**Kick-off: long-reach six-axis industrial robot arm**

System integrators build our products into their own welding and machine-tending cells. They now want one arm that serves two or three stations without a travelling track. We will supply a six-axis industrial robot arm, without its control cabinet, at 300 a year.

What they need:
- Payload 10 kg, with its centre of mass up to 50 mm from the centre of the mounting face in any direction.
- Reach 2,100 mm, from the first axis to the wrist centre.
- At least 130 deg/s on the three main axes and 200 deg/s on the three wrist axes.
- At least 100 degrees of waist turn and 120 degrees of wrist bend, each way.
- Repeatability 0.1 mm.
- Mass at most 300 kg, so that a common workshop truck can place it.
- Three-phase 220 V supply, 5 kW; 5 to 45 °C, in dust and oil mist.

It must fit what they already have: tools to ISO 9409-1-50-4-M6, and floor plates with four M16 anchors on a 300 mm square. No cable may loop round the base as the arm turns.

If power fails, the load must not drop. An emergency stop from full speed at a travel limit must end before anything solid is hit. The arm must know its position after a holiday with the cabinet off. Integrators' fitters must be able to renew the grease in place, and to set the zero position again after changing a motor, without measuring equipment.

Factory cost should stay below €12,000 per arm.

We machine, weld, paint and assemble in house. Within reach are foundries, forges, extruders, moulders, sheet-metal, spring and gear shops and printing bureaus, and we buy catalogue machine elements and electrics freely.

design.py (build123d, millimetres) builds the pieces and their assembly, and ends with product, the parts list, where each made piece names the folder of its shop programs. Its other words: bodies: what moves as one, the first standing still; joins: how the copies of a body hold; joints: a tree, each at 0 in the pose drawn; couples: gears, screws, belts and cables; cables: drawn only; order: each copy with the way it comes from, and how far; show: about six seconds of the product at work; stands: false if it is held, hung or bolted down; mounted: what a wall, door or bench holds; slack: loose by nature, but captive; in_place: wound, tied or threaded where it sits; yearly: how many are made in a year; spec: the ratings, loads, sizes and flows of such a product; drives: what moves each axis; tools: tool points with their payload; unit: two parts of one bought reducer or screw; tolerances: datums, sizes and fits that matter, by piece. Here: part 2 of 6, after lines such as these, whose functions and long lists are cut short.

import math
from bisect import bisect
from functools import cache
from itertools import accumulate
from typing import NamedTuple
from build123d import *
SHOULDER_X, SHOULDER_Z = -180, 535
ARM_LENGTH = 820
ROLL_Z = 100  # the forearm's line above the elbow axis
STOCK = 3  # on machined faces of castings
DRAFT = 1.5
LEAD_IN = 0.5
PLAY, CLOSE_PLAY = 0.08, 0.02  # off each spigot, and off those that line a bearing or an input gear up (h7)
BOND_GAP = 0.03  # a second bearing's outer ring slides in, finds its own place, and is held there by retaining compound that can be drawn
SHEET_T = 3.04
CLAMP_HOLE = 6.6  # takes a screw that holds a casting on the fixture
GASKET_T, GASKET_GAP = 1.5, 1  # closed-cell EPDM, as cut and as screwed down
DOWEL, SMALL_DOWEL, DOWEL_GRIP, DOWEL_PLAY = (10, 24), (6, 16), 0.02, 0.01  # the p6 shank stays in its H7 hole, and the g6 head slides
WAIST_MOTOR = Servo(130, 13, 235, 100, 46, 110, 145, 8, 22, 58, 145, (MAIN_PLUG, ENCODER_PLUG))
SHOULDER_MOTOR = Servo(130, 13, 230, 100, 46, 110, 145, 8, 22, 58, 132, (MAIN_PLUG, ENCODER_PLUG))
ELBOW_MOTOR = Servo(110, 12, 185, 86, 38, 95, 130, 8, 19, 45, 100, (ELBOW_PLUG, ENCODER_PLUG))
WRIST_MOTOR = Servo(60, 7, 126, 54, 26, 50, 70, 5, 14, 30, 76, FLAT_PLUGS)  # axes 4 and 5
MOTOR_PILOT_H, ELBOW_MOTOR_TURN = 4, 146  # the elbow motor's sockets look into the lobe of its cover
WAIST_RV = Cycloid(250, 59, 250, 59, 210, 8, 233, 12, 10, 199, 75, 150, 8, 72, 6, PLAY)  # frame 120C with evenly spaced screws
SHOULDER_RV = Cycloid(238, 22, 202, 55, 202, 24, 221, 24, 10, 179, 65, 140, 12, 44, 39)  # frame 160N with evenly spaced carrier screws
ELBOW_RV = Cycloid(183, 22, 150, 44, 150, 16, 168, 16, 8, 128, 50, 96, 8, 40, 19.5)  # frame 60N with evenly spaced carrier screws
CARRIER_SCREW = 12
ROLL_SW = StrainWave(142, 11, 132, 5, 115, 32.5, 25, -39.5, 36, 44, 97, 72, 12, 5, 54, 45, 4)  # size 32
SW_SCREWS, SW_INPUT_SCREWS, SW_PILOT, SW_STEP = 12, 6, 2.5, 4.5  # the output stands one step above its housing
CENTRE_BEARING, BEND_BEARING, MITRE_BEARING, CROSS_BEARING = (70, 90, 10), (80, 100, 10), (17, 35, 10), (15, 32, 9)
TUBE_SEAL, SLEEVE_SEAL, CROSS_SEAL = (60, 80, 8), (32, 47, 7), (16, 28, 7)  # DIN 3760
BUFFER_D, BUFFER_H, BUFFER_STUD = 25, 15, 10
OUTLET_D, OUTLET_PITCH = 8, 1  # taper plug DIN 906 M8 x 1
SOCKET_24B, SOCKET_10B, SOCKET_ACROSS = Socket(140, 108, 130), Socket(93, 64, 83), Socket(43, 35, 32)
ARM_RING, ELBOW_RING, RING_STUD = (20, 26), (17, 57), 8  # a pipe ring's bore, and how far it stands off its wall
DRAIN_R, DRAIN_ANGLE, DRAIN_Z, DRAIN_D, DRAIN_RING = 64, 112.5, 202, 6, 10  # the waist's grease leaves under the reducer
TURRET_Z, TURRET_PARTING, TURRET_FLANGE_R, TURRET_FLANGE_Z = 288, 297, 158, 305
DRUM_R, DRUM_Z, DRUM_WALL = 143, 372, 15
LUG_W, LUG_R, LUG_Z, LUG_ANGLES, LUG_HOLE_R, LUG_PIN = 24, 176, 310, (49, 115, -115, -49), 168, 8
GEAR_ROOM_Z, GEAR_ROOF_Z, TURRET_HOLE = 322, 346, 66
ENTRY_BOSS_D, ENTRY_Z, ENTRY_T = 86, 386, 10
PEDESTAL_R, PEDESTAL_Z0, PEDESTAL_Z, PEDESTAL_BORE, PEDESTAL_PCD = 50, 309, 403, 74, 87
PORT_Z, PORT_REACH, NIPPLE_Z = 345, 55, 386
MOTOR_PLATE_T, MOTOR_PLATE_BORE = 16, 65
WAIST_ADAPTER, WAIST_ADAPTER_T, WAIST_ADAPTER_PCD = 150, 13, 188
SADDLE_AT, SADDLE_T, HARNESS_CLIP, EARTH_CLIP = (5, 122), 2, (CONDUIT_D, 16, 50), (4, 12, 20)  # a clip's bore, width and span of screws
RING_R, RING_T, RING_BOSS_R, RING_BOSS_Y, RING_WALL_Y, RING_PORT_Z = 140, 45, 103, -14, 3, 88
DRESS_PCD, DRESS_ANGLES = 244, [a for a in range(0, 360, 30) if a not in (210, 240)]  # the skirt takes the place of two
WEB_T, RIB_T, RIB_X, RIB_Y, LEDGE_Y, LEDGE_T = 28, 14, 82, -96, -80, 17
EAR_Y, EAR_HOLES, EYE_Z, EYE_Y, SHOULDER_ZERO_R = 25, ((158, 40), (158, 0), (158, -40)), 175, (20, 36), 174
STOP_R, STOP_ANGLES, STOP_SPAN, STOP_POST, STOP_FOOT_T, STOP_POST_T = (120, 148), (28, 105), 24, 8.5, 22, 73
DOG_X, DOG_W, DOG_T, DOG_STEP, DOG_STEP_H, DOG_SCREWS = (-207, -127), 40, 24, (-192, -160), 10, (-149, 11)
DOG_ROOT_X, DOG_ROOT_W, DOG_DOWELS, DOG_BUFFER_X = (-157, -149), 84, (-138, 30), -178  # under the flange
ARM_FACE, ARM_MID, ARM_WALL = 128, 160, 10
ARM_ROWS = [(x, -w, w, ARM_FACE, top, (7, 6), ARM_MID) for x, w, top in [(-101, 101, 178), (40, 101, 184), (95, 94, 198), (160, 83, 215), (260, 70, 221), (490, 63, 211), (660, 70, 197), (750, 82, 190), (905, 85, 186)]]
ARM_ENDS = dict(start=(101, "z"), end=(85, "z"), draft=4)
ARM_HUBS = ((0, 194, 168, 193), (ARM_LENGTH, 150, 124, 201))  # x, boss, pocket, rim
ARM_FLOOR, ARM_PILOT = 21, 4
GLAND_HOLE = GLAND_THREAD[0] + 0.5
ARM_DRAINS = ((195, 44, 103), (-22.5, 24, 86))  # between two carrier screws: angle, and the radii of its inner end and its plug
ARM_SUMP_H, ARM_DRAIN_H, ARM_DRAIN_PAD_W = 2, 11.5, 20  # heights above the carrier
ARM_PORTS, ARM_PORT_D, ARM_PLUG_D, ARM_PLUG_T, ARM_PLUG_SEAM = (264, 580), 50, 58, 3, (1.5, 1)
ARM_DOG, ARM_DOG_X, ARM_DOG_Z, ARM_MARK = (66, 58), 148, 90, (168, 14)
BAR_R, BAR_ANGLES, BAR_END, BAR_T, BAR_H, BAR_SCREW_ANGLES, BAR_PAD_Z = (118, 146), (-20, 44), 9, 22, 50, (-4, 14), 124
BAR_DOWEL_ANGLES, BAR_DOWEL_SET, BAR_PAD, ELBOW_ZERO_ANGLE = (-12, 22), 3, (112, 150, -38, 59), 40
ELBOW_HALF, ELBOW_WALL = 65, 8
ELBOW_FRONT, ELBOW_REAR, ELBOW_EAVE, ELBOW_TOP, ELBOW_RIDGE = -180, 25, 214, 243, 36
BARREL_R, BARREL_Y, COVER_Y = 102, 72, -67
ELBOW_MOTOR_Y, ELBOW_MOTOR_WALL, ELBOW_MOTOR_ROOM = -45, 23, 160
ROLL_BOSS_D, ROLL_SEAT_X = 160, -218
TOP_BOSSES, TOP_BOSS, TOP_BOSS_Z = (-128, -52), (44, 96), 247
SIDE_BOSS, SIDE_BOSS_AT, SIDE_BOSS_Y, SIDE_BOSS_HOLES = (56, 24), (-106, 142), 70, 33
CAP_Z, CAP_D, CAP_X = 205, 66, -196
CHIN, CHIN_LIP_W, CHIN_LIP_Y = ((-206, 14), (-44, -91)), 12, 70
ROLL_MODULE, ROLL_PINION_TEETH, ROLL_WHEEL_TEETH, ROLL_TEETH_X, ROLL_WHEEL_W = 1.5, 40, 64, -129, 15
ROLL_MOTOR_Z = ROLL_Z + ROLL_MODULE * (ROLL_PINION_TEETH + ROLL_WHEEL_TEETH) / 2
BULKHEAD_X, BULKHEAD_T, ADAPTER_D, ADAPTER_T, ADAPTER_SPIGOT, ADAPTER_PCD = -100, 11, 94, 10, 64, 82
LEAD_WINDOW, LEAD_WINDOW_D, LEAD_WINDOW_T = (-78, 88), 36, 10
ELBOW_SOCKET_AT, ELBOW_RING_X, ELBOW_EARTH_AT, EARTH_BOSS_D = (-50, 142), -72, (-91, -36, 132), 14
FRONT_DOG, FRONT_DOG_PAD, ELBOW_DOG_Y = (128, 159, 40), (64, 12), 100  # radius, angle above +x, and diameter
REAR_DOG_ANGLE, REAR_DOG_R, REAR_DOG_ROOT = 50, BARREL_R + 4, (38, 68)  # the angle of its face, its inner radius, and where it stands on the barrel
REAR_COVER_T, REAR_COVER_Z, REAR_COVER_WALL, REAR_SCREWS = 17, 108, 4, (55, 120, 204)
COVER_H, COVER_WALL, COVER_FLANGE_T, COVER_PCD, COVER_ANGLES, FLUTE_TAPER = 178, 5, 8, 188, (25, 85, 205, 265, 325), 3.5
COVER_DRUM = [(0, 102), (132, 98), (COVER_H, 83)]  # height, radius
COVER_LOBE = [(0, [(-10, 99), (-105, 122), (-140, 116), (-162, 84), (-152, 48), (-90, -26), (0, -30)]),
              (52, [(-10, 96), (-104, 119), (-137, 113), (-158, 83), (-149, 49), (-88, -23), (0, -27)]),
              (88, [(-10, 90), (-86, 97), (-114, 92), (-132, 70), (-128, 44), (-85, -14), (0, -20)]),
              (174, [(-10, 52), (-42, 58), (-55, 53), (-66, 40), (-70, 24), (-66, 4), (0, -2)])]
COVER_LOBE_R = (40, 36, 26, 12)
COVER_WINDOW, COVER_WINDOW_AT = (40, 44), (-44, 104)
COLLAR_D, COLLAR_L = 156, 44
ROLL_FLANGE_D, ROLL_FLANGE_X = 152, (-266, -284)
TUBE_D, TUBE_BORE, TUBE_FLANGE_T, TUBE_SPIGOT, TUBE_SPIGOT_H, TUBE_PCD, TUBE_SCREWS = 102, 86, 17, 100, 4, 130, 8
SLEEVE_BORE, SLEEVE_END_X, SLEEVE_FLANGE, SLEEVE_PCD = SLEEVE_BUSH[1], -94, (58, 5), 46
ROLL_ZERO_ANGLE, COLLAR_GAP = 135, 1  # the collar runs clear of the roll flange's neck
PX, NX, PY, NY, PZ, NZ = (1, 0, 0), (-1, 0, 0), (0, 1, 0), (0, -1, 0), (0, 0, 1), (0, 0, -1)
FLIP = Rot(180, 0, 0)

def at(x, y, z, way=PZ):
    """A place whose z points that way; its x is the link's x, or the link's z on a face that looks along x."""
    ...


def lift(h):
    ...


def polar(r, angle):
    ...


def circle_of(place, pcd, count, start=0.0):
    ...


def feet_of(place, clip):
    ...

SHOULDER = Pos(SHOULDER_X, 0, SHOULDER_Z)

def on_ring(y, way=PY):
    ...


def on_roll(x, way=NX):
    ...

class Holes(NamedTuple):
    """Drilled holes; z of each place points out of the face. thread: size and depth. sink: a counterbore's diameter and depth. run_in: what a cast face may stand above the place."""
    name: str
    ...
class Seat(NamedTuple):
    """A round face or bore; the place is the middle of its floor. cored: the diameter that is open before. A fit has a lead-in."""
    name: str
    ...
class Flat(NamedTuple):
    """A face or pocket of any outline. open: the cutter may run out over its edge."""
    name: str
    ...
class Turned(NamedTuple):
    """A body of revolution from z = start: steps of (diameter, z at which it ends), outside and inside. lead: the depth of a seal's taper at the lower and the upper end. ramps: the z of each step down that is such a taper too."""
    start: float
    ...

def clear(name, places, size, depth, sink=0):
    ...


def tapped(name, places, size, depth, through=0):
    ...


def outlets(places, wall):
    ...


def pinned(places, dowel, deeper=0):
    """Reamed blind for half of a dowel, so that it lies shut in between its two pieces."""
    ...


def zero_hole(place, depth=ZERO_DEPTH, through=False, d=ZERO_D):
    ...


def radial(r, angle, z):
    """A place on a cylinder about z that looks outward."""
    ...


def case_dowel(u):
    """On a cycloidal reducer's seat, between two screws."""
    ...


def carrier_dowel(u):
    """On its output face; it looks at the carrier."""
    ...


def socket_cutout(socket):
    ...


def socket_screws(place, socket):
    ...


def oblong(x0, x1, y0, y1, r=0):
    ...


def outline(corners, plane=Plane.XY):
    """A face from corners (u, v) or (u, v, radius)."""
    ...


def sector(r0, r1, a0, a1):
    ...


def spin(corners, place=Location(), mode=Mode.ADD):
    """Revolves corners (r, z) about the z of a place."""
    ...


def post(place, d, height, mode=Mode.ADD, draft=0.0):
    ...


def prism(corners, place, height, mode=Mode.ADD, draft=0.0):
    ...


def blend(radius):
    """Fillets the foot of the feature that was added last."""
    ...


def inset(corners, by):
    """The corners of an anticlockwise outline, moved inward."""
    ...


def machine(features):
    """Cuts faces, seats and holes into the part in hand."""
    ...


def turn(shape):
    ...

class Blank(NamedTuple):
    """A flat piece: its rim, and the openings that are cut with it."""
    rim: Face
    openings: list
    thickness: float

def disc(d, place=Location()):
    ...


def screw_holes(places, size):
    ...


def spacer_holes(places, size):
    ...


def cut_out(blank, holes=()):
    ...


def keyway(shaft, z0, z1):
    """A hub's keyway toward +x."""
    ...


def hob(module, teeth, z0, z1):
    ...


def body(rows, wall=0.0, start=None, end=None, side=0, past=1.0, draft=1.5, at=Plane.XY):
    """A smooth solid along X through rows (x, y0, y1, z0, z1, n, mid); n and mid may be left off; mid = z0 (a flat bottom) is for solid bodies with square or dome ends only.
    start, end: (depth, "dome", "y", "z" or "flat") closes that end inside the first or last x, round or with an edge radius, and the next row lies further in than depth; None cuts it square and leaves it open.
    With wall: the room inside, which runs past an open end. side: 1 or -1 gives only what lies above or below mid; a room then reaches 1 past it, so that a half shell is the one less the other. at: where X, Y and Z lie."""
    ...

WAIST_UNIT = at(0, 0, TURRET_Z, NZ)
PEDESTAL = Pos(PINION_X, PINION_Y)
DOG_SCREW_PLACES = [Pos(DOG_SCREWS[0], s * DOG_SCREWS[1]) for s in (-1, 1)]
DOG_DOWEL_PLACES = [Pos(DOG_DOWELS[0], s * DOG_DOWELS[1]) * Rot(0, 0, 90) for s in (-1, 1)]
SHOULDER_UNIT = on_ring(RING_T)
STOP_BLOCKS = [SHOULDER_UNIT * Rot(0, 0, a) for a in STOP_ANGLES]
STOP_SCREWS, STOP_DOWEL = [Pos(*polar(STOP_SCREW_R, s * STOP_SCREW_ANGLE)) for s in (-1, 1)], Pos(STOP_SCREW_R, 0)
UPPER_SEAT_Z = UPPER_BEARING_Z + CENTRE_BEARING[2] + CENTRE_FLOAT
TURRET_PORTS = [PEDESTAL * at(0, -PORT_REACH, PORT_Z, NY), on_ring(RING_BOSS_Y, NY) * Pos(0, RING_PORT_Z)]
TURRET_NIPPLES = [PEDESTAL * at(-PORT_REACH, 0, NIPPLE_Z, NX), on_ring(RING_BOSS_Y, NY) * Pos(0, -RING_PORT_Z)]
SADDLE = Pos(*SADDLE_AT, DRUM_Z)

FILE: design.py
TURRET_CUTS = [
    Seat("flange face", WAIST_UNIT, 2 * TURRET_FLANGE_R + 2, STOCK, WAIST_RV.pilot - 2 * STOCK),
    Seat("case pilot", WAIST_UNIT * lift(-WAIST_RV.pilot_l - 2), WAIST_RV.pilot, WAIST_RV.pilot_l + 2, WAIST_RV.pilot - 2 * STOCK, True),
    Seat("bearing seat", at(0, 0, UPPER_SEAT_Z, NZ), CENTRE_BEARING[1] + BOND_GAP, UPPER_SEAT_Z - GEAR_ROOF_Z, TURRET_HOLE - 2 * STOCK, True),  # 1 clear of the shoulder: the lower bearing locates the shaft
    Seat("seal seat", at(0, 0, DRUM_Z - 4, NZ), TUBE_SEAL[1], DRUM_Z - 4 - UPPER_SEAT_Z, TURRET_HOLE - 2 * STOCK, True),
    Seat("cable entry", at(0, 0, ENTRY_Z + 1, NZ), TURRET_HOLE, ENTRY_Z + 5 - DRUM_Z, TURRET_HOLE - 2 * STOCK),
    Seat("pedestal face", PEDESTAL * lift(PEDESTAL_Z), 2 * PEDESTAL_R + 2, STOCK, PEDESTAL_BORE - 2 * STOCK),
    Seat("pedestal bore", PEDESTAL * lift(PEDESTAL_Z - 7), PEDESTAL_BORE, 7, PEDESTAL_BORE - 2 * STOCK, True),
    Seat("ring face", on_ring(RING_T), 2 * RING_R + 2, STOCK, SHOULDER_RV.pilot - 2 * STOCK),
    Seat("shoulder pilot", on_ring(RING_T - SHOULDER_RV.pilot_l - 2), SHOULDER_RV.pilot, SHOULDER_RV.pilot_l + 2, SHOULDER_RV.pilot - 2 * STOCK, True),
    Flat("motor face", on_ring(RING_BOSS_Y, NY), [(-RING_BOSS_R, -RING_BOSS_R, RING_BOSS_R - 1), (RIB_X - RIB_T, -RING_BOSS_R, 10), (RIB_X - RIB_T, RING_BOSS_R, 10), (-RING_BOSS_R, RING_BOSS_R, RING_BOSS_R - 1)], STOCK, False),
    Seat("motor pilot", on_ring(RING_BOSS_Y - 1), SHOULDER_MOTOR.pilot, RING_WALL_Y - RING_BOSS_Y + 1, SHOULDER_MOTOR.pilot - 2 * STOCK, True),
    tapped("waist case screws", circle_of(WAIST_UNIT, WAIST_RV.pcd, WAIST_RV.screws), WAIST_RV.screw, 19),
    tapped("dog screws", [p * WAIST_UNIT for p in DOG_SCREW_PLACES], 8, TURRET_FLANGE_Z - TURRET_Z, TURRET_FLANGE_Z - TURRET_Z),
    tapped("motor plate screws", circle_of(PEDESTAL * lift(PEDESTAL_Z), PEDESTAL_PCD, 6, 30), 6, 14),
    tapped("shoulder case screws", circle_of(SHOULDER_UNIT, SHOULDER_RV.pcd, SHOULDER_RV.screws), SHOULDER_RV.screw, 20),
    tapped("stop screws", [block * p for block in STOP_BLOCKS for p in STOP_SCREWS], 10, 20),
    pinned([*(p * WAIST_UNIT for p in DOG_DOWEL_PLACES), *(block * STOP_DOWEL for block in STOP_BLOCKS)], DOWEL),
    pinned([WAIST_UNIT * case_dowel(WAIST_RV), SHOULDER_UNIT * case_dowel(SHOULDER_RV)], SMALL_DOWEL),
    tapped("motor screws", circle_of(on_ring(RING_BOSS_Y, NY), SHOULDER_MOTOR.pcd, 4, 45), SHOULDER_MOTOR.screw, RING_WALL_Y - RING_BOSS_Y, RING_WALL_Y - RING_BOSS_Y),
    outlets(TURRET_PORTS, PORT_REACH - PEDESTAL_BORE / 2 + STOCK + 2),
    tapped("grease inlets", TURRET_NIPPLES, 6, 8, PORT_REACH - PEDESTAL_BORE / 2 + STOCK + 2),
    tapped("saddle screws", feet_of(SADDLE, HARNESS_CLIP), 5, 10),
    Holes("lifting eye", [on_ring(EYE_Y[1]) * Pos(0, 19 - EYE_Z)], 14, EYE_Y[1] - EYE_Y[0], True),
]
LUG_HOLES = Holes("holes in the lugs", [Pos(*polar(LUG_HOLE_R, a), LUG_Z) for a in LUG_ANGLES], CLAMP_HOLE, LUG_Z - TURRET_Z, True)
TURRET_DRILLED = [
    tapped("dress holes", [on_ring(0, NY) * Pos(*polar(DRESS_PCD / 2, a)) for a in DRESS_ANGLES], 10, 10),
    tapped("holes in the ear", [on_ring(EAR_Y, NY) * Pos(*p) for p in EAR_HOLES], 8, RING_T - 1 - EAR_Y, RING_T - 1 - EAR_Y),
    zero_hole(LUG_HOLES.places[-1], LUG_Z - TURRET_Z, True, LUG_PIN),
    zero_hole(on_ring(EYE_Y[0], NY) * Pos(0, SHOULDER_ZERO_R), EYE_Y[1] - EYE_Y[0], True),  # in line with the upright arm's
]


@cache
def turret_body():
    floor = DRUM_Z - SHOULDER_Z  # the drum's top, from the shoulder axis
    skirt = [(-127, -14), (-112, -62), (-76, -106), (-8, floor - LEDGE_T + 2)]
    with BuildPart() as part:
        spin([(0, TURRET_Z - STOCK), (TURRET_FLANGE_R - 0.4, TURRET_Z - STOCK), (TURRET_FLANGE_R, TURRET_PARTING), (TURRET_FLANGE_R - 0.3, TURRET_FLANGE_Z, 2),
              (DRUM_R + 1, TURRET_FLANGE_Z, 1), (DRUM_R - 0.5, DRUM_Z, 6), (ENTRY_BOSS_D / 2 + 0.5, DRUM_Z, 2.5), (ENTRY_BOSS_D / 2, ENTRY_Z, 2), (0, ENTRY_Z)])
        for a in LUG_ANGLES:  # index lugs
            lug = oblong(DRUM_R - 6, LUG_R, -LUG_W / 2, LUG_W / 2, 3)
            prism(lug, Rot(0, 0, a) * lift(TURRET_PARTING), LUG_Z - TURRET_PARTING, draft=3)
            prism(lug, Rot(0, 0, a) * at(0, 0, TURRET_PARTING, NZ), TURRET_PARTING - TURRET_Z - 1, draft=3)
        spin([(0, PEDESTAL_Z0), (PEDESTAL_R, PEDESTAL_Z0, 7), (PEDESTAL_R, PEDESTAL_Z + STOCK), (0, PEDESTAL_Z + STOCK)], PEDESTAL)
        for boss, d, height in ((TURRET_PORTS[0], 32, 14), (TURRET_NIPPLES[0], 22, 12)):
            post(boss * lift(-height), d, height, draft=8)
            blend(3)
        # shoulder ring, with the boss for the motor
        spin([(0, RING_BOSS_Y - STOCK), (RING_BOSS_R - 5, RING_BOSS_Y - STOCK), (RING_BOSS_R - 4, RING_BOSS_Y), (RING_BOSS_R, RING_BOSS_Y + 3), (RING_BOSS_R + 2, 0, 4), (RING_R, 0, 7), (RING_R, RING_T + STOCK), (0, RING_T + STOCK)], on_ring(0))
        side = lambda y: on_ring(y, NY)
        prism([*skirt[1:], (100, floor - 4), (128, floor - 4), (122, -40)], side(WEB_T), WEB_T - 1)
        blend(5)
        prism(oblong(-10, 90, floor - LEDGE_T, floor - 0.5, 4), side(WEB_T - 1), WEB_T - 1 - LEDGE_Y)
        with BuildPart() as rib:  # the skirt runs from the ring down to the ledge
            prism([*skirt, (6, floor - 4), (-61, -93), (-100, -56), (-115, -13)], side(4), 4 - LEDGE_Y)
            prism([(-8, -8), (floor - 4, LEDGE_Y + 1), (floor - LEDGE_T, LEDGE_Y + 1), (floor - LEDGE_T, 4), (-8, 4)], SHOULDER * at(RING_R, 0, 0, NX), 2 * RING_R, Mode.INTERSECT)
        fin = lambda x: SHOULDER * at(x + RIB_T / 2, 0, 0, NX)
        prism([(floor - 4, 4), (floor - 4, RIB_Y), (-70, RIB_Y, 20), (10, RING_BOSS_Y + 2), (10, 4)], fin(RIB_X), RIB_T)
        for x, y in ((RIB_X, 90), (RIB_X + 34, 112)):  # gussets behind
            prism([(floor - 4, 20), (floor - 4, y), (floor + 6, y), (-122, RING_T - 2), (-95, RING_T - 2), (-95, 20)], fin(x), RIB_T)
        # the ear that guards the harness, and the lifting eye
        prism([(100, -96), (196, -96, 6), (196, 6, 6), (172, 24, 8), (168, 66, 6), (100, 66)], side(RING_T - 1), RING_T - 1 - EAR_Y)
        prism([(-26, 132), (26, 132), (9, EYE_Z + 12, 8), (-9, EYE_Z + 12, 8)], side(EYE_Y[1]), EYE_Y[1] - EYE_Y[0])
        blend(5)
    return part.part


@cache
def turret_room():
    """The cored inside: gear room and pinion well, and the hollow of the ring."""
    mouth, wide = WAIST_RV.pilot / 2 - STOCK, DRUM_R - DRUM_WALL
    with BuildPart() as part:
        spin([(0, TURRET_Z - STOCK), (mouth, TURRET_Z - STOCK), (mouth, GEAR_ROOM_Z - 3), (wide, GEAR_ROOM_Z, 6), (wide, GEAR_ROOF_Z + 10, 8), (66, GEAR_ROOF_Z + 10, 5), (56, GEAR_ROOF_Z), (TURRET_HOLE / 2 - STOCK, GEAR_ROOF_Z), (TURRET_HOLE / 2 - STOCK, ENTRY_Z), (0, ENTRY_Z)])
        post(PEDESTAL * lift(GEAR_ROOM_Z - 5), PEDESTAL_BORE - 2 * STOCK, PEDESTAL_Z + STOCK - GEAR_ROOM_Z + 5)
        mouth, hole = SHOULDER_RV.pilot / 2 - STOCK, SHOULDER_MOTOR.pilot / 2 - STOCK
        spin([(0, RING_BOSS_Y - STOCK), (hole, RING_BOSS_Y - STOCK), (hole, RING_WALL_Y), (mouth, RING_WALL_Y, 6), (mouth, RING_T + STOCK), (0, RING_T + STOCK)], on_ring(0))
    return part.part


def make_turret():
    with BuildPart() as part:
        add(turret_body())
        add(turret_room(), mode=Mode.SUBTRACT)
        machine([*TURRET_CUTS, LUG_HOLES._replace(places=LUG_HOLES.places[:-1]), *TURRET_DRILLED])
    return part.part


MOTOR_PLATE_OUTLINE = oblong(-74, 74, -74, 74, 8)
MOTOR_PLATE_SPIGOT = (PEDESTAL_BORE - PLAY, 5)
MOTOR_PLATE_FLOOR = MOTOR_PLATE_T - MOTOR_PILOT_H - 0.5
MOTOR_PLATE_CUTS = [
    Seat("adapter pilot", lift(MOTOR_PLATE_FLOOR), WAIST_MOTOR.pilot, MOTOR_PLATE_T - MOTOR_PLATE_FLOOR, fit=True),
    Seat("way for the pinion", lift(-MOTOR_PLATE_SPIGOT[1] - 0.5), MOTOR_PLATE_BORE, MOTOR_PLATE_FLOOR + MOTOR_PLATE_SPIGOT[1] + 0.5),
    clear("plate screws", circle_of(lift(MOTOR_PLATE_FLOOR), PEDESTAL_PCD, 6, 30), 6, MOTOR_PLATE_FLOOR, 6.5),
    tapped("adapter screws", circle_of(lift(MOTOR_PLATE_T), WAIST_ADAPTER_PCD, 4, 45), 6, MOTOR_PLATE_T, MOTOR_PLATE_T),
]


def make_waist_motor_plate():
    with BuildPart() as part:
        prism(MOTOR_PLATE_OUTLINE, Location(), MOTOR_PLATE_T)
        post(FLIP, *MOTOR_PLATE_SPIGOT)
        chamfer(part.edges().group_by(Axis.Z)[0], LEAD_IN)
        machine(MOTOR_PLATE_CUTS)
    return part.part


WAIST_ADAPTER_OUTLINE = oblong(-WAIST_ADAPTER / 2, WAIST_ADAPTER / 2, -WAIST_ADAPTER / 2, WAIST_ADAPTER / 2, 4)
WAIST_ADAPTER_SPIGOT = (WAIST_MOTOR.pilot - PLAY, MOTOR_PILOT_H)
WAIST_ADAPTER_FLOOR = WAIST_ADAPTER_T - MOTOR_PILOT_H - 0.5
WAIST_ADAPTER_CUTS = [  # the face of a 130 frame servo: pilot 110, four M8 on 145
    Seat("motor pilot", lift(WAIST_ADAPTER_FLOOR), WAIST_MOTOR.pilot, WAIST_ADAPTER_T - WAIST_ADAPTER_FLOOR, fit=True),
    Seat("way for the pinion", lift(-MOTOR_PILOT_H - 0.5), MOTOR_PLATE_BORE, WAIST_ADAPTER_T),
    clear("adapter screws", circle_of(lift(WAIST_ADAPTER_T), WAIST_ADAPTER_PCD, 4, 45), 6, WAIST_ADAPTER_T, 6.5),
    tapped("motor screws", circle_of(lift(WAIST_ADAPTER_T), WAIST_MOTOR.pcd, 4, 45), WAIST_MOTOR.screw, WAIST_ADAPTER_T, WAIST_ADAPTER_T),
]


def make_waist_motor_adapter():
    with BuildPart() as part:
        prism(WAIST_ADAPTER_OUTLINE, Location(), WAIST_ADAPTER_T)
        post(FLIP, *WAIST_ADAPTER_SPIGOT)
        chamfer(part.edges().group_by(Axis.Z)[0], LEAD_IN)
        machine(WAIST_ADAPTER_CUTS)
    return part.part


DOG_BUFFERS = [at(DOG_BUFFER_X, s * DOG_W / 2, -DOG_T / 2, (0, s, 0)) for s in (-1, 1)]
DOG_HALF = [(DOG_X[0], DOG_W / 2, 3), (DOG_ROOT_X[0], DOG_W / 2, 10), (DOG_ROOT_X[1], DOG_ROOT_W / 2, 6), (DOG_X[1], DOG_ROOT_W / 2, 3)]
DOG_OUTLINE = [(x, -y, r) for x, y, r in DOG_HALF] + DOG_HALF[::-1]
WAIST_DOG_CUTS = [
    Flat("nose", Location(), oblong(DOG_X[0] - 20, DOG_STEP[0], -DOG_W, DOG_W), DOG_STEP_H, False),
    Flat("seat", Location(), oblong(DOG_STEP[1], DOG_X[1] + 20, -DOG_ROOT_W / 2 - 20, DOG_ROOT_W / 2 + 20), DOG_STEP_H, False),
    clear("screws", DOG_SCREW_PLACES, 8, DOG_T),
    pinned(DOG_DOWEL_PLACES, DOWEL),
    tapped("buffers", DOG_BUFFERS, 6, BUFFER_STUD + 2),
]


def make_waist_dog():
    with BuildPart() as part:
        prism(DOG_OUTLINE, lift(-DOG_T), DOG_T + DOG_STEP_H)
        machine(WAIST_DOG_CUTS)
    return part.part


STOP_BUFFERS = [Rot(0, 0, s * STOP_POST) * at(sum(STOP_R) / 2, 0, STOP_POST_T - BUFFER_D / 2 - 1, (0, s, 0)) for s in (-1, 1)]
SHOULDER_STOP_CUTS = [
    *(Flat("foot", lift(STOP_FOOT_T), [polar(r, s * a) for r, a in ((100, STOP_POST), (165, STOP_POST), (165, STOP_SPAN + 6), (100, STOP_SPAN + 6))], STOP_POST_T - STOP_FOOT_T, False) for s in (-1, 1)),
    clear("screws", [p * lift(STOP_FOOT_T) for p in STOP_SCREWS], 10, STOP_FOOT_T),
    pinned([STOP_DOWEL * FLIP], DOWEL),
    tapped("buffers", STOP_BUFFERS, 6, BUFFER_STUD + 2),
]


def make_shoulder_stop():
    with BuildPart() as part:
        extrude(sector(*STOP_R, -STOP_SPAN, STOP_SPAN), STOP_POST_T)
        machine(SHOULDER_STOP_CUTS)
    return part.part


# ---------------------------------------------------------------- upper arm
ARM_SEATS = (RING_T + SHOULDER_RV.out, BARREL_Y + ELBOW_RV.out)
ARM_JOINTS = list(zip(ARM_HUBS, ARM_SEATS, (SHOULDER_RV, ELBOW_RV)))
BAR_PLACE = at(ARM_LENGTH, 0, BAR_PAD_Z, NZ) * Rot(0, 0, 180)
BAR_SCREWS = [Pos(*polar(sum(BAR_R) / 2, a)) for a in BAR_SCREW_ANGLES]
BAR_DOWELS = [Pos(*polar(sum(BAR_R) / 2, a)) * Rot(0, 0, 90 + sum(BAR_DOWEL_ANGLES) / 2) for a in BAR_DOWEL_ANGLES]
CARRIER_DOWELS = [at(hub[0], 0, seat - unit.out) * carrier_dowel(unit) for hub, seat, unit in ARM_JOINTS]
# Old grease gathers in a shallow sump inside the carrier's O-ring, and leaves through the hub's floor by a plug on its outside
ARM_DRAINS_AT = [at(hub[0], 0, seat) * Rot(0, 0, drain[0]) for (hub, seat, _), drain in zip(ARM_JOINTS, ARM_DRAINS)]
ARM_OUTLETS = [outlets([place * at(r1, 0, ARM_DRAIN_H, PX)], OUTLET_D + 3)._replace(depth=r1 - r0, through=False) for place, (_, r0, r1) in zip(ARM_DRAINS_AT, ARM_DRAINS)]
ARM_RINGS = [at(x, 0, z - ARM_WALL, NZ) for x, z in zip(ARM_PORTS, (221, 204))]  # on the far wall, behind the plugs
ARM_SCREWS = [circle_of(at(hub[0], 0, seat + ARM_FLOOR), unit.out_pcd, unit.out_screws) for hub, seat, unit in ARM_JOINTS]
HUB_COVER_SCREWS = [circle_of(Location(), (boss + pocket) / 2 - 2, 4, 45) for _, boss, pocket, _ in ARM_HUBS]
ARM_EARTH = at(-52, 0, ARM_SEATS[0] + ARM_FLOOR)
ARM_CLIP = ARM_EARTH * Pos(26, 0) * Rot(0, 0, 90)
ARM_CUTS = [
    *(Seat("cover face", at(x, 0, rim), boss + 2, 7, pocket) for x, boss, pocket, rim in ARM_HUBS),
    *(Seat("hub face", at(hub[0], 0, seat - ARM_PILOT, NZ), hub[1] + 2, STOCK) for hub, seat, unit in ARM_JOINTS),
    *(Seat("carrier seat", at(hub[0], 0, seat, NZ), unit.carrier, ARM_PILOT, fit=True) for hub, seat, unit in ARM_JOINTS),
    *(Seat("sump", place * lift(ARM_SUMP_H) * FLIP, 2 * (r0 + DRAIN_D), ARM_SUMP_H) for place, (_, r0, _) in zip(ARM_DRAINS_AT, ARM_DRAINS)),
    *(Seat("screw face", at(hub[0], 0, seat + ARM_FLOOR), unit.out_pcd + 22, STOCK + 1) for hub, seat, unit in ARM_JOINTS),
    *(Seat("plug seat", at(x, 0, ARM_FACE + ARM_PLUG_T, NZ), ARM_PLUG_D + 1, ARM_PLUG_T + 1, ARM_PORT_D - 2 * STOCK) for x in ARM_PORTS),
    *(Seat("plug hole", at(x, 0, ARM_FACE + ARM_WALL + 2, NZ), ARM_PORT_D, ARM_WALL + 2 - ARM_PLUG_T, ARM_PORT_D - 2 * STOCK) for x in ARM_PORTS),
    Flat("stop bar pad", BAR_PLACE, inset(oblong(*BAR_PAD), -5), STOCK, False),
    Flat("dog face", at(ARM_DOG_X, 0, ARM_DOG_Z, NZ), oblong(-36, 36, -32, 32), STOCK, False),
    *(clear("carrier screws", places, CARRIER_SCREW, ARM_FLOOR) for places in ARM_SCREWS),
    *(tapped("cover screws", [at(hub[0], 0, hub[3]) * p for p in places], 4, 10) for hub, places in zip(ARM_HUBS, HUB_COVER_SCREWS)),
    tapped("stop bar screws", [BAR_PLACE * p for p in BAR_SCREWS], 8, 20, 20),
    tapped("earth screw and clip", [ARM_EARTH, *feet_of(ARM_CLIP, EARTH_CLIP)], 5, 12),
    tapped("hole in the dog", [at(*ARM_MARK, ARM_DOG_Z, NZ)], 10, 14),
    zero_hole(at(SHOULDER_ZERO_R, 0, ARM_DOG_Z, NZ), 12),
    pinned(CARRIER_DOWELS, DOWEL), pinned([BAR_PLACE * p for p in BAR_DOWELS], DOWEL, -BAR_DOWEL_SET),
    Holes("grease ways", [place * at(r0, 0, ARM_SUMP_H, NZ) for place, (_, r0, _) in zip(ARM_DRAINS_AT, ARM_DRAINS)], OUTLET_D, ARM_DRAIN_H + OUTLET_D / 2 - ARM_SUMP_H),
]
ARM_RING_THREADS = tapped("pipe rings", [p * FLIP * lift(ARM_WALL + 1) for p in ARM_RINGS], RING_STUD, ARM_WALL + 3, ARM_WALL + 3)


@cache
def arm_body():
    with BuildPart() as part:
        add(body(ARM_ROWS, **ARM_ENDS))
        for (x, boss, pocket, rim), seat, _ in ARM_JOINTS:
            low = seat - ARM_PILOT - STOCK
            spin([(0, low), (boss / 2 - 1.5, low), (boss / 2, ARM_MID), (boss / 2 - 1.5, rim + STOCK), (0, rim + STOCK)], Pos(x, 0))
            blend(5)
        for place, seat, (_, _, r) in zip(ARM_DRAINS_AT, ARM_SEATS, ARM_DRAINS):  # pads for the grease outlets
            end = r + (ARM_MID - seat - ARM_DRAIN_H) * math.tan(math.radians(DRAFT))
            prism(oblong(r - 24, end, -ARM_DRAIN_PAD_W / 2 - 1, ARM_DRAIN_PAD_W / 2 + 1, 4), place * lift(ARM_MID - seat) * FLIP, ARM_MID - seat - ARM_SUMP_H, draft=DRAFT)
        w, h = ARM_DOG
        prism(oblong(-w / 2, w / 2, -h / 2, h / 2, 5), at(ARM_DOG_X, 0, ARM_FACE + 4, NZ), ARM_FACE + 4 - ARM_DOG_Z + STOCK, draft=DRAFT)
        blend(5)
        prism(oblong(*BAR_PAD, 8), BAR_PLACE * lift(-10), 10 + STOCK, draft=5)
        blend(3)
    return part.part


@cache
def arm_room():
    """The cored inside: both hub pockets, the way between them, and two holes that carry the core."""
    with BuildPart() as part:
        add(body([(x, *row[1:]) for x, row in zip((50, *(r[0] for r in ARM_ROWS[2:-2]), ARM_LENGTH - 35), ARM_ROOM_ROWS)], ARM_WALL))
        for (x, _, pocket, rim), seat, _ in ARM_JOINTS:
            floor = seat + ARM_FLOOR + STOCK
            spin([(0, floor), (pocket / 2, floor, 4), (pocket / 2, rim + 20), (0, rim + 20)], Pos(x, 0))
        for x in ARM_PORTS:
            post(at(x, 0, ARM_FACE - 1), ARM_PORT_D - 2 * STOCK, 2 * ARM_WALL)
    return part.part


ARM_ROOM_ROWS = [(0, -64, 64, ARM_FACE + 2, 184, 7, ARM_MID), (0, -80, 80, ARM_FACE, 194, 7, ARM_MID), *ARM_ROWS[3:-2], (0, -56, 56, ARM_FACE + 10, 188, 7, ARM_MID)]


def make_upper_arm():
    with BuildPart() as part:
        add(arm_body())
        add(arm_room(), mode=Mode.SUBTRACT)
        machine([*ARM_CUTS, ARM_RING_THREADS, *ARM_OUTLETS])
    return part.part


HUB_COVERS = [Blank(disc(hub[1] - 3), [*screw_holes(places, 4), disc(GLAND_HOLE)], SHEET_T) for hub, places in zip(ARM_HUBS, HUB_COVER_SCREWS)]
HUB_GASKETS = [Blank(disc(hub[1] - 3), [*spacer_holes(places, 4), disc(hub[2] - 2)], GASKET_T) for hub, places in zip(ARM_HUBS, HUB_COVER_SCREWS)]


def make_shoulder_hub_cover():
    return cut_out(HUB_COVERS[0])


def make_elbow_hub_cover():
    return cut_out(HUB_COVERS[1])


def make_shoulder_hub_gasket():
    return cut_out(HUB_GASKETS[0])


def make_elbow_hub_gasket():
    return cut_out(HUB_GASKETS[1])


BAR_BUFFERS = [Rot(0, 0, a) * at(sum(BAR_R) / 2, 0, BAR_H - BUFFER_D / 2 - 1, way) for a, way in zip(BAR_ANGLES, (NY, PY))]
BAR_CUTS = [
    Flat("saddle", lift(BAR_T), [polar(r, a) for r, a in ((95, BAR_ANGLES[0] + BAR_END), (185, BAR_ANGLES[0] + BAR_END), (185, BAR_ANGLES[1] - BAR_END), (95, BAR_ANGLES[1] - BAR_END))], BAR_H - BAR_T, False),
    clear("screws", [p * lift(BAR_T) for p in BAR_SCREWS], 8, BAR_T, 9),
    pinned([p * FLIP for p in BAR_DOWELS], DOWEL, BAR_DOWEL_SET),
]
BAR_DRILLED = [tapped("buffers", BAR_BUFFERS, 6, BUFFER_STUD + 1), zero_hole(radial(BAR_R[1], ELBOW_ZERO_ANGLE, BAR_H - 6), 7)]


def make_elbow_stop():
    with BuildPart() as part:
        extrude(sector(*BAR_R, *BAR_ANGLES), BAR_H)
        machine(BAR_CUTS + BAR_DRILLED)
    return part.part


# ---------------------------------------------------------------- elbow
COVER_FACE, REAR_FACE = at(0, COVER_Y, 0, NY), at(ELBOW_REAR, 0, 0, PX) * Rot(0, 0, -90)
ELBOW_UNIT, ROLL_UNIT = at(0, BARREL_Y, 0, PY), on_roll(ROLL_SEAT_X)
ADAPTER_FACE = at(BULKHEAD_X, 0, ROLL_MOTOR_Z, PX)
COVER_SCREWS = [Pos(*polar(COVER_PCD / 2, a)) for a in COVER_ANGLES]
REAR_SCREW_PLACES = [Pos(s * REAR_SCREWS[0], z) for s in (-1, 1) for z in REAR_SCREWS[1:]]

ELBOW_SOCKET = at(ELBOW_SOCKET_AT[0], SIDE_BOSS_Y, ELBOW_SOCKET_AT[1], PY) * Rot(0, 0, 90)
SOCKET_PAD = oblong(-SOCKET_ACROSS.length / 2 - 4, SOCKET_ACROSS.length / 2 + 4, -SOCKET_10B.length / 2 - 4, SOCKET_10B.length / 2 + 4, 9)
ELBOW_RING_AT = at(ELBOW_RING_X, ELBOW_HALF - ELBOW_WALL, ROLL_Z, NY)
ELBOW_EARTH = at(*ELBOW_EARTH_AT, PX) * Rot(0, 0, -90)
LEAD_WINDOW_AT = at(LEAD_WINDOW[0], COVER_Y, LEAD_WINDOW[1], NY)
FRONT_DOG_AT = Rot(0, -FRONT_DOG[1], 0) * at(FRONT_DOG[0], 0, 0, PY)
REAR_DOG_TOP = REAR_COVER_Z - 2
ELBOW_NIPPLES = [at(CAP_X, 0, CAP_Z, NX), at(BARREL_R + 4, 0, 0, PX)]
ELBOW_OUTLETS = [outlets([at(ELBOW_FRONT + 20, ELBOW_HALF, ROLL_Z - 36, PY)], ELBOW_WALL + 1), outlets([at(0, 10, -BARREL_R - 0.7, NZ)], 17)]
COVER_SEAT = [polar(BARREL_R + 6, a) for a in range(-135, 91, 15)] + [(-104, 126), (-143, 120), (-166, 85), (-156, 46)]
ELBOW_CUTS = [
    Seat("reducer face", ELBOW_UNIT, 2 * BARREL_R + 2, STOCK, ELBOW_RV.pilot - 2 * STOCK),
    Seat("case pilot", ELBOW_UNIT * lift(-ELBOW_RV.pilot_l - 2), ELBOW_RV.pilot, ELBOW_RV.pilot_l + 2, ELBOW_RV.pilot - 2 * STOCK, True),
    Flat("socket face", ELBOW_SOCKET, inset(SOCKET_PAD, -3), STOCK, False),
    Flat("socket cut-out", ELBOW_SOCKET * lift(ELBOW_HALF - ELBOW_WALL - SIDE_BOSS_Y - 1), socket_cutout(SOCKET_10B), SIDE_BOSS_Y - ELBOW_HALF + ELBOW_WALL + 1, False),
    Flat("cover face", COVER_FACE, COVER_SEAT, STOCK, False),
    Seat("lead window", LEAD_WINDOW_AT * lift(-LEAD_WINDOW_T - 1), LEAD_WINDOW_D, LEAD_WINDOW_T + 1, LEAD_WINDOW_D - 2 * STOCK),
    Seat("motor face", at(0, ELBOW_MOTOR_Y, 0, NY), ELBOW_MOTOR_ROOM - 8, STOCK, ELBOW_MOTOR.pilot - 2 * STOCK),
    Seat("motor pilot", at(0, ELBOW_MOTOR_Y - 1, 0, PY), ELBOW_MOTOR.pilot, ELBOW_MOTOR_WALL + 1, ELBOW_MOTOR.pilot - 2 * STOCK, True),
    Seat("roll face", ROLL_UNIT, ROLL_BOSS_D + 2, STOCK + 2, ROLL_SW.body - 2 * STOCK),
    *(Seat("nipple face", p, 12, 1) for p in ELBOW_NIPPLES),
    Seat("roll pilot", ROLL_UNIT * lift(-ROLL_SW.depth - 2), ROLL_SW.body, ROLL_SW.depth + 2, ROLL_SW.body - 2 * STOCK, True),
    Seat("seal seat", on_roll(BULKHEAD_X - BULKHEAD_T + SLEEVE_SEAL[2] + 1), SLEEVE_SEAL[1], SLEEVE_SEAL[2] + 1, SLEEVE_SEAL[0] + 6, True),
    Flat("rear face", REAR_FACE, oblong(-ELBOW_HALF - 12, ELBOW_HALF + 12, REAR_COVER_Z - 2, ELBOW_TOP + 2), STOCK + 2, False),
    Seat("adapter face", ADAPTER_FACE, ADAPTER_D + 2, STOCK, ADAPTER_SPIGOT - 2 * STOCK),
    Seat("adapter pilot", ADAPTER_FACE * lift(-BULKHEAD_T - 0.5), ADAPTER_SPIGOT, BULKHEAD_T + 0.5, ADAPTER_SPIGOT - 2 * STOCK, True),
    tapped("case screws", circle_of(ELBOW_UNIT, ELBOW_RV.pcd, ELBOW_RV.screws), ELBOW_RV.screw, 20),
    pinned([ELBOW_UNIT * case_dowel(ELBOW_RV)], SMALL_DOWEL),
    tapped("socket screws", socket_screws(ELBOW_SOCKET, SOCKET_10B), 4, 10),
    tapped("pipe ring", [ELBOW_RING_AT * FLIP * lift(ELBOW_WALL)], RING_STUD, ELBOW_WALL, ELBOW_WALL),
    tapped("cover screws", [COVER_FACE * p for p in COVER_SCREWS], 5, 12),
    tapped("motor screws", circle_of(at(0, ELBOW_MOTOR_Y, 0, NY), ELBOW_MOTOR.pcd, 4, 45 + ELBOW_MOTOR_TURN), ELBOW_MOTOR.screw, 15),
    tapped("dress holes", [at(SIDE_BOSS_AT[0] + s * SIDE_BOSS_HOLES / 2, -SIDE_BOSS_Y, SIDE_BOSS_AT[1], NY) for s in (-1, 1)], 6, 7),
    tapped("roll screws", circle_of(ROLL_UNIT, ROLL_SW.pcd, SW_SCREWS), ROLL_SW.screw, 14),
    tapped("grease inlets", ELBOW_NIPPLES, 6, 8, 25),
    *ELBOW_OUTLETS,
    tapped("rear cover screws", [REAR_FACE * p for p in REAR_SCREW_PLACES], 5, 13),
    tapped("adapter screws", circle_of(ADAPTER_FACE, ADAPTER_PCD, 4, 22.5), 5, BULKHEAD_T, BULKHEAD_T),
    Seat("earth face", ELBOW_EARTH, 2 * EARTH_BOSS_D, STOCK),
    tapped("earth screw", [ELBOW_EARTH], 5, 12),
]
ELBOW_ZEROS = [  # beside the stop bar's with the forearm square to the upper arm, and in line with the roll flange's
    zero_hole(ELBOW_UNIT * radial(BARREL_R, 90 - ELBOW_ZERO_ANGLE, -34)), zero_hole(ROLL_UNIT * radial(ROLL_BOSS_D / 2, ROLL_ZERO_ANGLE, -7)),
]


def elbow_section(low, r=9):
    """The upright box seen along the forearm, from a height up."""
    return [(-ELBOW_HALF, low[0], low[1]), (ELBOW_HALF, low[0], low[1]), (ELBOW_HALF, ELBOW_EAVE, r + 4), (ELBOW_RIDGE, ELBOW_TOP - 1, r), (0, ELBOW_TOP), (-ELBOW_RIDGE, ELBOW_TOP - 1, r), (-ELBOW_HALF, ELBOW_EAVE, r + 4)]


ELBOW_SIDE = [(*CHIN[0], 8), CHIN[1], (ELBOW_REAR + STOCK + 2, -60), (ELBOW_REAR + STOCK + 2, ELBOW_TOP + 10), (ELBOW_FRONT, ELBOW_TOP + 10), (ELBOW_FRONT, ROLL_Z + 10), (CHIN[0][0], ROLL_Z - 20)]


@cache
def elbow_body():
    with BuildPart() as part:
        with BuildPart() as box:
            for way, corners in ((NY, ELBOW_SIDE), (PY, [(c[0], -c[1], *c[2:]) for c in ELBOW_SIDE])):
                prism(corners, at(0, 0, 0, way), ELBOW_HALF + 1, draft=DRAFT)
            prism(elbow_section((-BARREL_R, 0)), REAR_FACE * lift(-260), 300, Mode.INTERSECT)
            plan = [(ELBOW_FRONT + 1, ELBOW_HALF + 1), (ELBOW_FRONT + 14, ELBOW_HALF + 1), (ELBOW_FRONT + 4, ELBOW_HALF - 3), (ELBOW_FRONT - 1, ELBOW_HALF - 16)]
            for s in (-1, 1):  # the front corners are broken
                prism([(x, s * y) for x, y in plan], lift(ROLL_Z + 12), ELBOW_TOP, Mode.SUBTRACT)
        (x0, z0), (x1, z1) = CHIN
        edge = Pos(x0, 0, z0) * Rot(0, math.degrees(math.atan2(z0 - z1, x1 - x0)), 0)
        lip = oblong(6, math.dist(*CHIN) - 30, 2.2, 2.2 + CHIN_LIP_W, 5)
        for way, corners in ((NY, lip), (PY, [(x, -z, r) for x, z, r in lip])):  # a lip along the chin's edge
            prism(corners, edge * at(0, way[1] * (ELBOW_HALF - 1), 0, way), CHIN_LIP_Y - ELBOW_HALF + 1, draft=15)
        spin([(0, COVER_Y - STOCK), (BARREL_R - 1, COVER_Y - STOCK), (BARREL_R + 1, 0), (BARREL_R - 1, BARREL_Y + STOCK), (0, BARREL_Y + STOCK)], at(0, 0, 0, PY))
        prism(inset([(*c, COVER_LOBE_R[0] * (0 < k < 5)) for k, c in enumerate(COVER_LOBE[0][1])], -1), COVER_FACE * lift(-6), 6 + STOCK, draft=5)
        blend(3)
        r = ROLL_BOSS_D / 2
        spin([(0, -STOCK - 2), (r, -STOCK), (r, 36, 6), (r - 24, 62), (0, 64)], on_roll(ROLL_SEAT_X, PX))
        spin([(0, -0.3), (9, 0), (10, 5), (CAP_D / 2, 6, 4), (CAP_D / 2, 22), (0, 22)], at(CAP_X, 0, CAP_Z, PX))
        w, h = TOP_BOSS
        for x in TOP_BOSSES:  # they run out on the roof's bevels
            with BuildPart() as boss:
                prism([(-h / 2, ELBOW_EAVE + 10), (h / 2, ELBOW_EAVE + 10), (h / 2, TOP_BOSS_Z - 0.6, 3), (0, TOP_BOSS_Z + 0.6), (-h / 2, TOP_BOSS_Z - 0.6, 3)], at(x - w / 2, 0, 0, PX) * Rot(0, 0, -90), w)
                prism([(-w / 2, 0), (1 - w / 2, -h / 2, 19), (w / 2 - 1, -h / 2, 19), (w / 2, 0), (w / 2 - 1, h / 2, 19), (1 - w / 2, h / 2, 19)], Pos(x, 0), TOP_BOSS_Z + 1, Mode.INTERSECT)
        w, h = SIDE_BOSS
        prism(oblong(-w / 2, w / 2, -h / 2, h / 2, 10), at(SIDE_BOSS_AT[0], 1 - ELBOW_HALF, SIDE_BOSS_AT[1], NY), SIDE_BOSS_Y - ELBOW_HALF + 1, draft=5)
        blend(3)
        prism(SOCKET_PAD, ELBOW_SOCKET * lift(ELBOW_HALF - SIDE_BOSS_Y - 1), SIDE_BOSS_Y - ELBOW_HALF + 1 + STOCK, draft=5)
        spin([(0, 0.3), (9, 0), (11, -8), (0, -8)], ELBOW_NIPPLES[1])
        blend(3)
        # dogs for the stop bar: a buttress on the barrel, below the rear cover, and a peg on the wall
        tip, heel = REAR_DOG_TOP / math.tan(math.radians(REAR_DOG_ANGLE)), ELBOW_REAR + 8
        root = [polar(BARREL_R - 8, REAR_DOG_ANGLE + 2), (tip - 8, REAR_DOG_TOP - 3), (ELBOW_REAR, REAR_DOG_TOP - 3), (ELBOW_REAR, BARREL_R - 12)]
        dog = [(*polar(REAR_DOG_R, REAR_DOG_ANGLE), 3), (tip, REAR_DOG_TOP, 2), (heel, REAR_DOG_TOP), (heel, REAR_DOG_R - 4), polar(REAR_DOG_R + 1, REAR_DOG_ANGLE + 11)]
        for corners, y in ((root, REAR_DOG_ROOT[1]), (dog, ELBOW_DOG_Y)):
            prism([(x, -z, *r) for x, z, *r in corners], at(0, REAR_DOG_ROOT[0], 0, PY), y - REAR_DOG_ROOT[0], draft=1)
        r, foot = FRONT_DOG[2] / 2, ELBOW_HALF
        spin([(0, foot - 3), (r + 6, foot - 3), (r + 6, foot), (r, foot + 6, 12), (r - 0.8, ELBOW_DOG_Y, 2), (0, ELBOW_DOG_Y)], FRONT_DOG_AT)
    return part.part


@cache
def elbow_room():
    """The cored inside: motor room with the chin below, gear room, and the barrel."""
    wall, half = ELBOW_WALL, ELBOW_HALF - ELBOW_WALL
    front, rear = ELBOW_FRONT + wall + 1, BULKHEAD_X - BULKHEAD_T
    inner = inset(elbow_section((-BARREL_R, 0)), wall)
    with BuildPart() as part:
        prism([(-188, 14, 5), (-60, -69), (ELBOW_REAR - wall, -40), (ELBOW_REAR - wall, REAR_COVER_Z + wall), (ELBOW_REAR + 2 * STOCK, REAR_COVER_Z + wall), (ELBOW_REAR + 2 * STOCK, ELBOW_TOP), (BULKHEAD_X + STOCK, ELBOW_TOP), (BULKHEAD_X + STOCK, 30, 8), (-150, 30), (-160, 14.5)], at(0, half + 1, 0, NY), 2 * half + 2)
        prism(inner, REAR_FACE * lift(-260), 300, Mode.INTERSECT)
        post(at(0, -BARREL_Y, 0, PY), 2 * (BARREL_R - 5), 2 * BARREL_Y, Mode.SUBTRACT)
        for p in REAR_SCREW_PLACES:
            post(REAR_FACE * p * lift(-22), 14, 40, Mode.SUBTRACT)
        prism(inset(elbow_section((ROLL_Z - 70, 30)), wall), REAR_FACE * lift(front - ELBOW_REAR), rear - front)
        post(on_roll(ROLL_SEAT_X - STOCK - 2, PX), ROLL_SW.body - 2 * STOCK, front - ROLL_SEAT_X + STOCK + 4)
        post(on_roll(rear - 1, PX), SLEEVE_SEAL[0] + 6, BULKHEAD_T + STOCK + 2)
        post(ADAPTER_FACE * lift(-BULKHEAD_T - 1), ADAPTER_SPIGOT - 2 * STOCK, BULKHEAD_T + STOCK + 2)
        post(at(LEAD_WINDOW[0], 4 - half, LEAD_WINDOW[1], NY), LEAD_WINDOW_D - 2 * STOCK, 4 - half - COVER_Y + STOCK)
        post(FRONT_DOG_AT * lift(half + 1) * FLIP, FRONT_DOG_PAD[0], FRONT_DOG_PAD[1] + 1, Mode.SUBTRACT, 30)  # the wall is thicker under the front dog
        post(ELBOW_EARTH * lift(BULKHEAD_X - ELBOW_EARTH_AT[0]), EARTH_BOSS_D, ELBOW_EARTH_AT[0] - BULKHEAD_X + STOCK, Mode.SUBTRACT)
        seat, mouth, hole, wide = ELBOW_MOTOR_Y - STOCK, ELBOW_RV.pilot / 2 - STOCK, ELBOW_MOTOR.pilot / 2 - STOCK, BARREL_R - 15
        back = ELBOW_MOTOR_Y + ELBOW_MOTOR_WALL
        spin([(0, COVER_Y - STOCK), (ELBOW_MOTOR_ROOM / 2, COVER_Y - STOCK), (ELBOW_MOTOR_ROOM / 2, seat, 3), (hole, seat), (hole, back), (wide, back, 8), (wide, BARREL_Y - 38, 6), (mouth, BARREL_Y - 28),
              (mouth, BARREL_Y + STOCK), (0, BARREL_Y + STOCK)], at(0, 0, 0, PY))
    return part.part


def make_elbow_housing():
    with BuildPart() as part:
        add(elbow_body())
        add(elbow_room(), mode=Mode.SUBTRACT)
        machine(ELBOW_CUTS + ELBOW_ZEROS)
    return part.part


COVER_STOCK = 2
ELBOW_COVER_CUTS = [
    Flat("rim", FLIP, oblong(-170, 110, -130, 110), COVER_STOCK),
    Flat("vent", at(COVER_WINDOW_AT[0], -62, COVER_WINDOW_AT[1], NY), oblong(-COVER_WINDOW[0] / 2, COVER_WINDOW[0] / 2, -COVER_WINDOW[1] / 2, COVER_WINDOW[1] / 2, 6), 38, False),
    clear("screws", [p * FLIP for p in COVER_SCREWS], 5, COVER_FLANGE_T),
]


def cover_shell(wall):
    """The faceted drum and its lobe, outside or one wall in."""
    low = -COVER_STOCK
    with BuildPart() as part:
        loft([outline([polar(r - wall * 1.05, 10 + 30 * k) for k in range(12)], Plane.XY.offset(h - wall * (h == COVER_H) if h else low)) for h, r in COVER_DRUM], ruled=True)
        loft([outline(inset([(*c, r * (0 < k < 5)) for k, c in enumerate(corners)], wall * 1.15), Plane.XY.offset(h - wall * h / COVER_H if h else low)) for (h, corners), r in zip(COVER_LOBE, COVER_LOBE_R)], ruled=True)
        for a in COVER_ANGLES:  # flutes that lead to the screws
            post(Pos(*polar(COVER_PCD / 2 + 4, a), low - 1 if wall else COVER_FLANGE_T), 22 + 2 * wall, COVER_H + 10, Mode.SUBTRACT, -FLUTE_TAPER)
    return part.part


def make_elbow_motor_cover():
    with BuildPart() as part:
        add(cover_shell(0))
        add(cover_shell(COVER_WALL), mode=Mode.SUBTRACT)
        machine(ELBOW_COVER_CUTS)
    return part.part


REAR_COVER_OUTLINE = [c for c in elbow_section((REAR_COVER_Z, 6)) if c[0]]
REAR_COVER_NOTCH = 9
REAR_COVER_CUTS = [
    Flat("room for the motor", lift(REAR_COVER_T - REAR_COVER_WALL) * FLIP, oblong(-44, 44, 18 - ELBOW_TOP, -REAR_COVER_Z - 8, 12), REAR_COVER_T - REAR_COVER_WALL, False),
    *(Flat("screw notch", p * lift(REAR_COVER_T - REAR_COVER_NOTCH), oblong(*sorted((-6.5 * math.copysign(1, p.position.X), 22 * math.copysign(1, p.position.X))), -6.5, 6.5, 6), REAR_COVER_NOTCH, False) for p in REAR_SCREW_PLACES),
    clear("screws", [p * lift(REAR_COVER_T - REAR_COVER_NOTCH) for p in REAR_SCREW_PLACES], 5, REAR_COVER_T - REAR_COVER_NOTCH),
]
REAR_COVER_EDGE = 4
REAR_GASKET = Blank(outline(inset(REAR_COVER_OUTLINE, 0.5)), [*spacer_holes(REAR_SCREW_PLACES, 5), outline(oblong(-44, 44, REAR_COVER_Z + 8, ELBOW_TOP - 18, 12))], GASKET_T)


def make_rear_gasket():
    return cut_out(REAR_GASKET)


def make_elbow_rear_cover():
    with BuildPart() as part:
        prism(REAR_COVER_OUTLINE, Location(), REAR_COVER_T)
        fillet(part.edges().group_by(Axis.Z)[-1], REAR_COVER_EDGE)
        machine(REAR_COVER_CUTS)
    return part.part


ADAPTER = Turned(-6, [(ADAPTER_SPIGOT - PLAY, 0), (ADAPTER_D, ADAPTER_T)], [(WRIST_MOTOR.pilot, ADAPTER_T)])
ADAPTER_CUTS = [
    clear("adapter screws", circle_of(lift(ADAPTER_T), ADAPTER_PCD, 4, 22.5), 5, ADAPTER_T),
    tapped("motor screws", circle_of(lift(ADAPTER_T), WRIST_MOTOR.pcd, 4, 45), WRIST_MOTOR.screw, ADAPTER_T, ADAPTER_T),
]


def make_roll_motor_adapter():
    with BuildPart() as part:
        turn(ADAPTER)
        machine(ADAPTER_CUTS)
    return part.part


ROLL_PINION_L = BULKHEAD_X + ADAPTER_T - 8 - ROLL_TEETH_X + 1
ROLL_SHAFT_END = BULKHEAD_X + ADAPTER_T - WRIST_MOTOR.shaft_l - ROLL_TEETH_X + 1
ROLL_PINION = Turned(0, [(ROLL_MODULE * (ROLL_PINION_TEETH + 2), ROLL_WHEEL_W + 2), (28, ROLL_PINION_L)], [(5.5, ROLL_SHAFT_END), (WRIST_MOTOR.shaft, ROLL_PINION_L)])
ROLL_PINION_KEYWAY = (ROLL_SHAFT_END + 3.5, ROLL_PINION_L)
ROLL_PINION_RELIEF = Holes("run-out of the keyway", [at(8, 0, 0, NZ)], 6.5, ROLL_SHAFT_END + 4.5)


def make_roll_pinion():
    with BuildPart() as part:
        turn(ROLL_PINION)
        r, depth = ROLL_PINION_RELIEF.d / 2, ROLL_PINION_RELIEF.depth
        spin([(0, -depth - 0.6 * r), (r, -depth), (r, 0), (0, 0)], ROLL_PINION_RELIEF.places[0], Mode.SUBTRACT)
        keyway(WRIST_MOTOR.shaft, *ROLL_PINION_KEYWAY)
        hob(ROLL_MODULE, ROLL_PINION_TEETH, 0, ROLL_WHEEL_W + 2)
    return part.part


ROLL_WHEEL_L = ROLL_TEETH_X + ROLL_WHEEL_W - ROLL_SEAT_X + ROLL_SW.input_z
ROLL_WHEEL_WEB = 10
ROLL_WHEEL = Turned(-4, [(64, ROLL_WHEEL_L - ROLL_WHEEL_W), (ROLL_MODULE * (ROLL_WHEEL_TEETH + 2), ROLL_WHEEL_L)], [(ROLL_SW.input_d, 0), (ROLL_SW.bore, ROLL_WHEEL_WEB), (55, ROLL_WHEEL_L)])
ROLL_WHEEL_CUTS = [clear("screws", circle_of(FLIP, ROLL_SW.input_pcd, SW_INPUT_SCREWS), ROLL_SW.input_screw, ROLL_WHEEL_WEB)]


def make_roll_gear():
    with BuildPart() as part:
        turn(ROLL_WHEEL)
        machine(ROLL_WHEEL_CUTS)
        hob(ROLL_MODULE, ROLL_WHEEL_TEETH, ROLL_WHEEL_L - ROLL_WHEEL_W, ROLL_WHEEL_L)
    return part.part


# ---------------------------------------------------------------- forearm
COLLAR_SINK = 14
# The reducer's own crossed roller bearing alone carries the forearm: 293 N m at rest and 510 at full acceleration, of the 580 that it allows. The collar only clamps its housing.
COLLAR = Turned(1, [(COLLAR_D, COLLAR_L)], [(ROLL_SW.flange, ROLL_SW.flange_t), (ROLL_SW.body + 3, ROLL_SW.out - SW_STEP + 2), (ROLL_SW.out_d + 2 * COLLAR_GAP, COLLAR_L)])
COLLAR_CUTS = [clear("screws", circle_of(lift(COLLAR_L), ROLL_SW.pcd, SW_SCREWS), ROLL_SW.screw, COLLAR_L - ROLL_SW.flange_t, COLLAR_SINK)]


def make_roll_collar():
    with BuildPart() as part:
        turn(COLLAR)
        machine(COLLAR_CUTS)
    return part.part


ROLL_OUT_X = ROLL_SEAT_X - ROLL_SW.out
ROLL_NECK, ROLL_FLANGE_L = (ROLL_OUT_X - x for x in ROLL_FLANGE_X)
ROLL_FLOOR = ROLL_FLANGE_L - TUBE_SPIGOT_H - 1
ROLL_FLANGE = Turned(-3.5, [(ROLL_SW.shaft + 5 - PLAY, 0), (ROLL_SW.out_d, ROLL_NECK), (ROLL_FLANGE_D, ROLL_FLANGE_L)], [(SLEEVE_SEAL[0] + 2, ROLL_FLOOR), (TUBE_SPIGOT, ROLL_FLANGE_L)])
TUBE_DOWEL = Pos(-TUBE_PCD / 2, 0)
ROLL_FLANGE_SINK = 10.5
ROLL_FLANGE_CUTS = [
    clear("output screws", circle_of(lift(ROLL_FLOOR), ROLL_SW.out_pcd, ROLL_SW.out_screws), ROLL_SW.out_screw, ROLL_FLOOR, ROLL_FLANGE_SINK),
    tapped("tube screws", circle_of(lift(ROLL_FLANGE_L), TUBE_PCD, TUBE_SCREWS, 22.5), 8, ROLL_FLANGE_L - ROLL_NECK, ROLL_FLANGE_L - ROLL_NECK),
    tapped("sleeve screws", circle_of(lift(ROLL_FLOOR), SLEEVE_PCD, 4, 45), 4, 9),
    pinned([TUBE_DOWEL * lift(ROLL_FLANGE_L)], SMALL_DOWEL),
]
ROLL_ZERO = zero_hole(radial(ROLL_FLANGE_D / 2, ROLL_ZERO_ANGLE, (ROLL_NECK + ROLL_FLANGE_L) / 2))


def make_roll_flange():
    with BuildPart() as part:
        turn(ROLL_FLANGE)
        machine([*ROLL_FLANGE_CUTS, ROLL_ZERO])
    return part.part


SLEEVE_START = ROLL_OUT_X - ROLL_FLOOR - SLEEVE_END_X
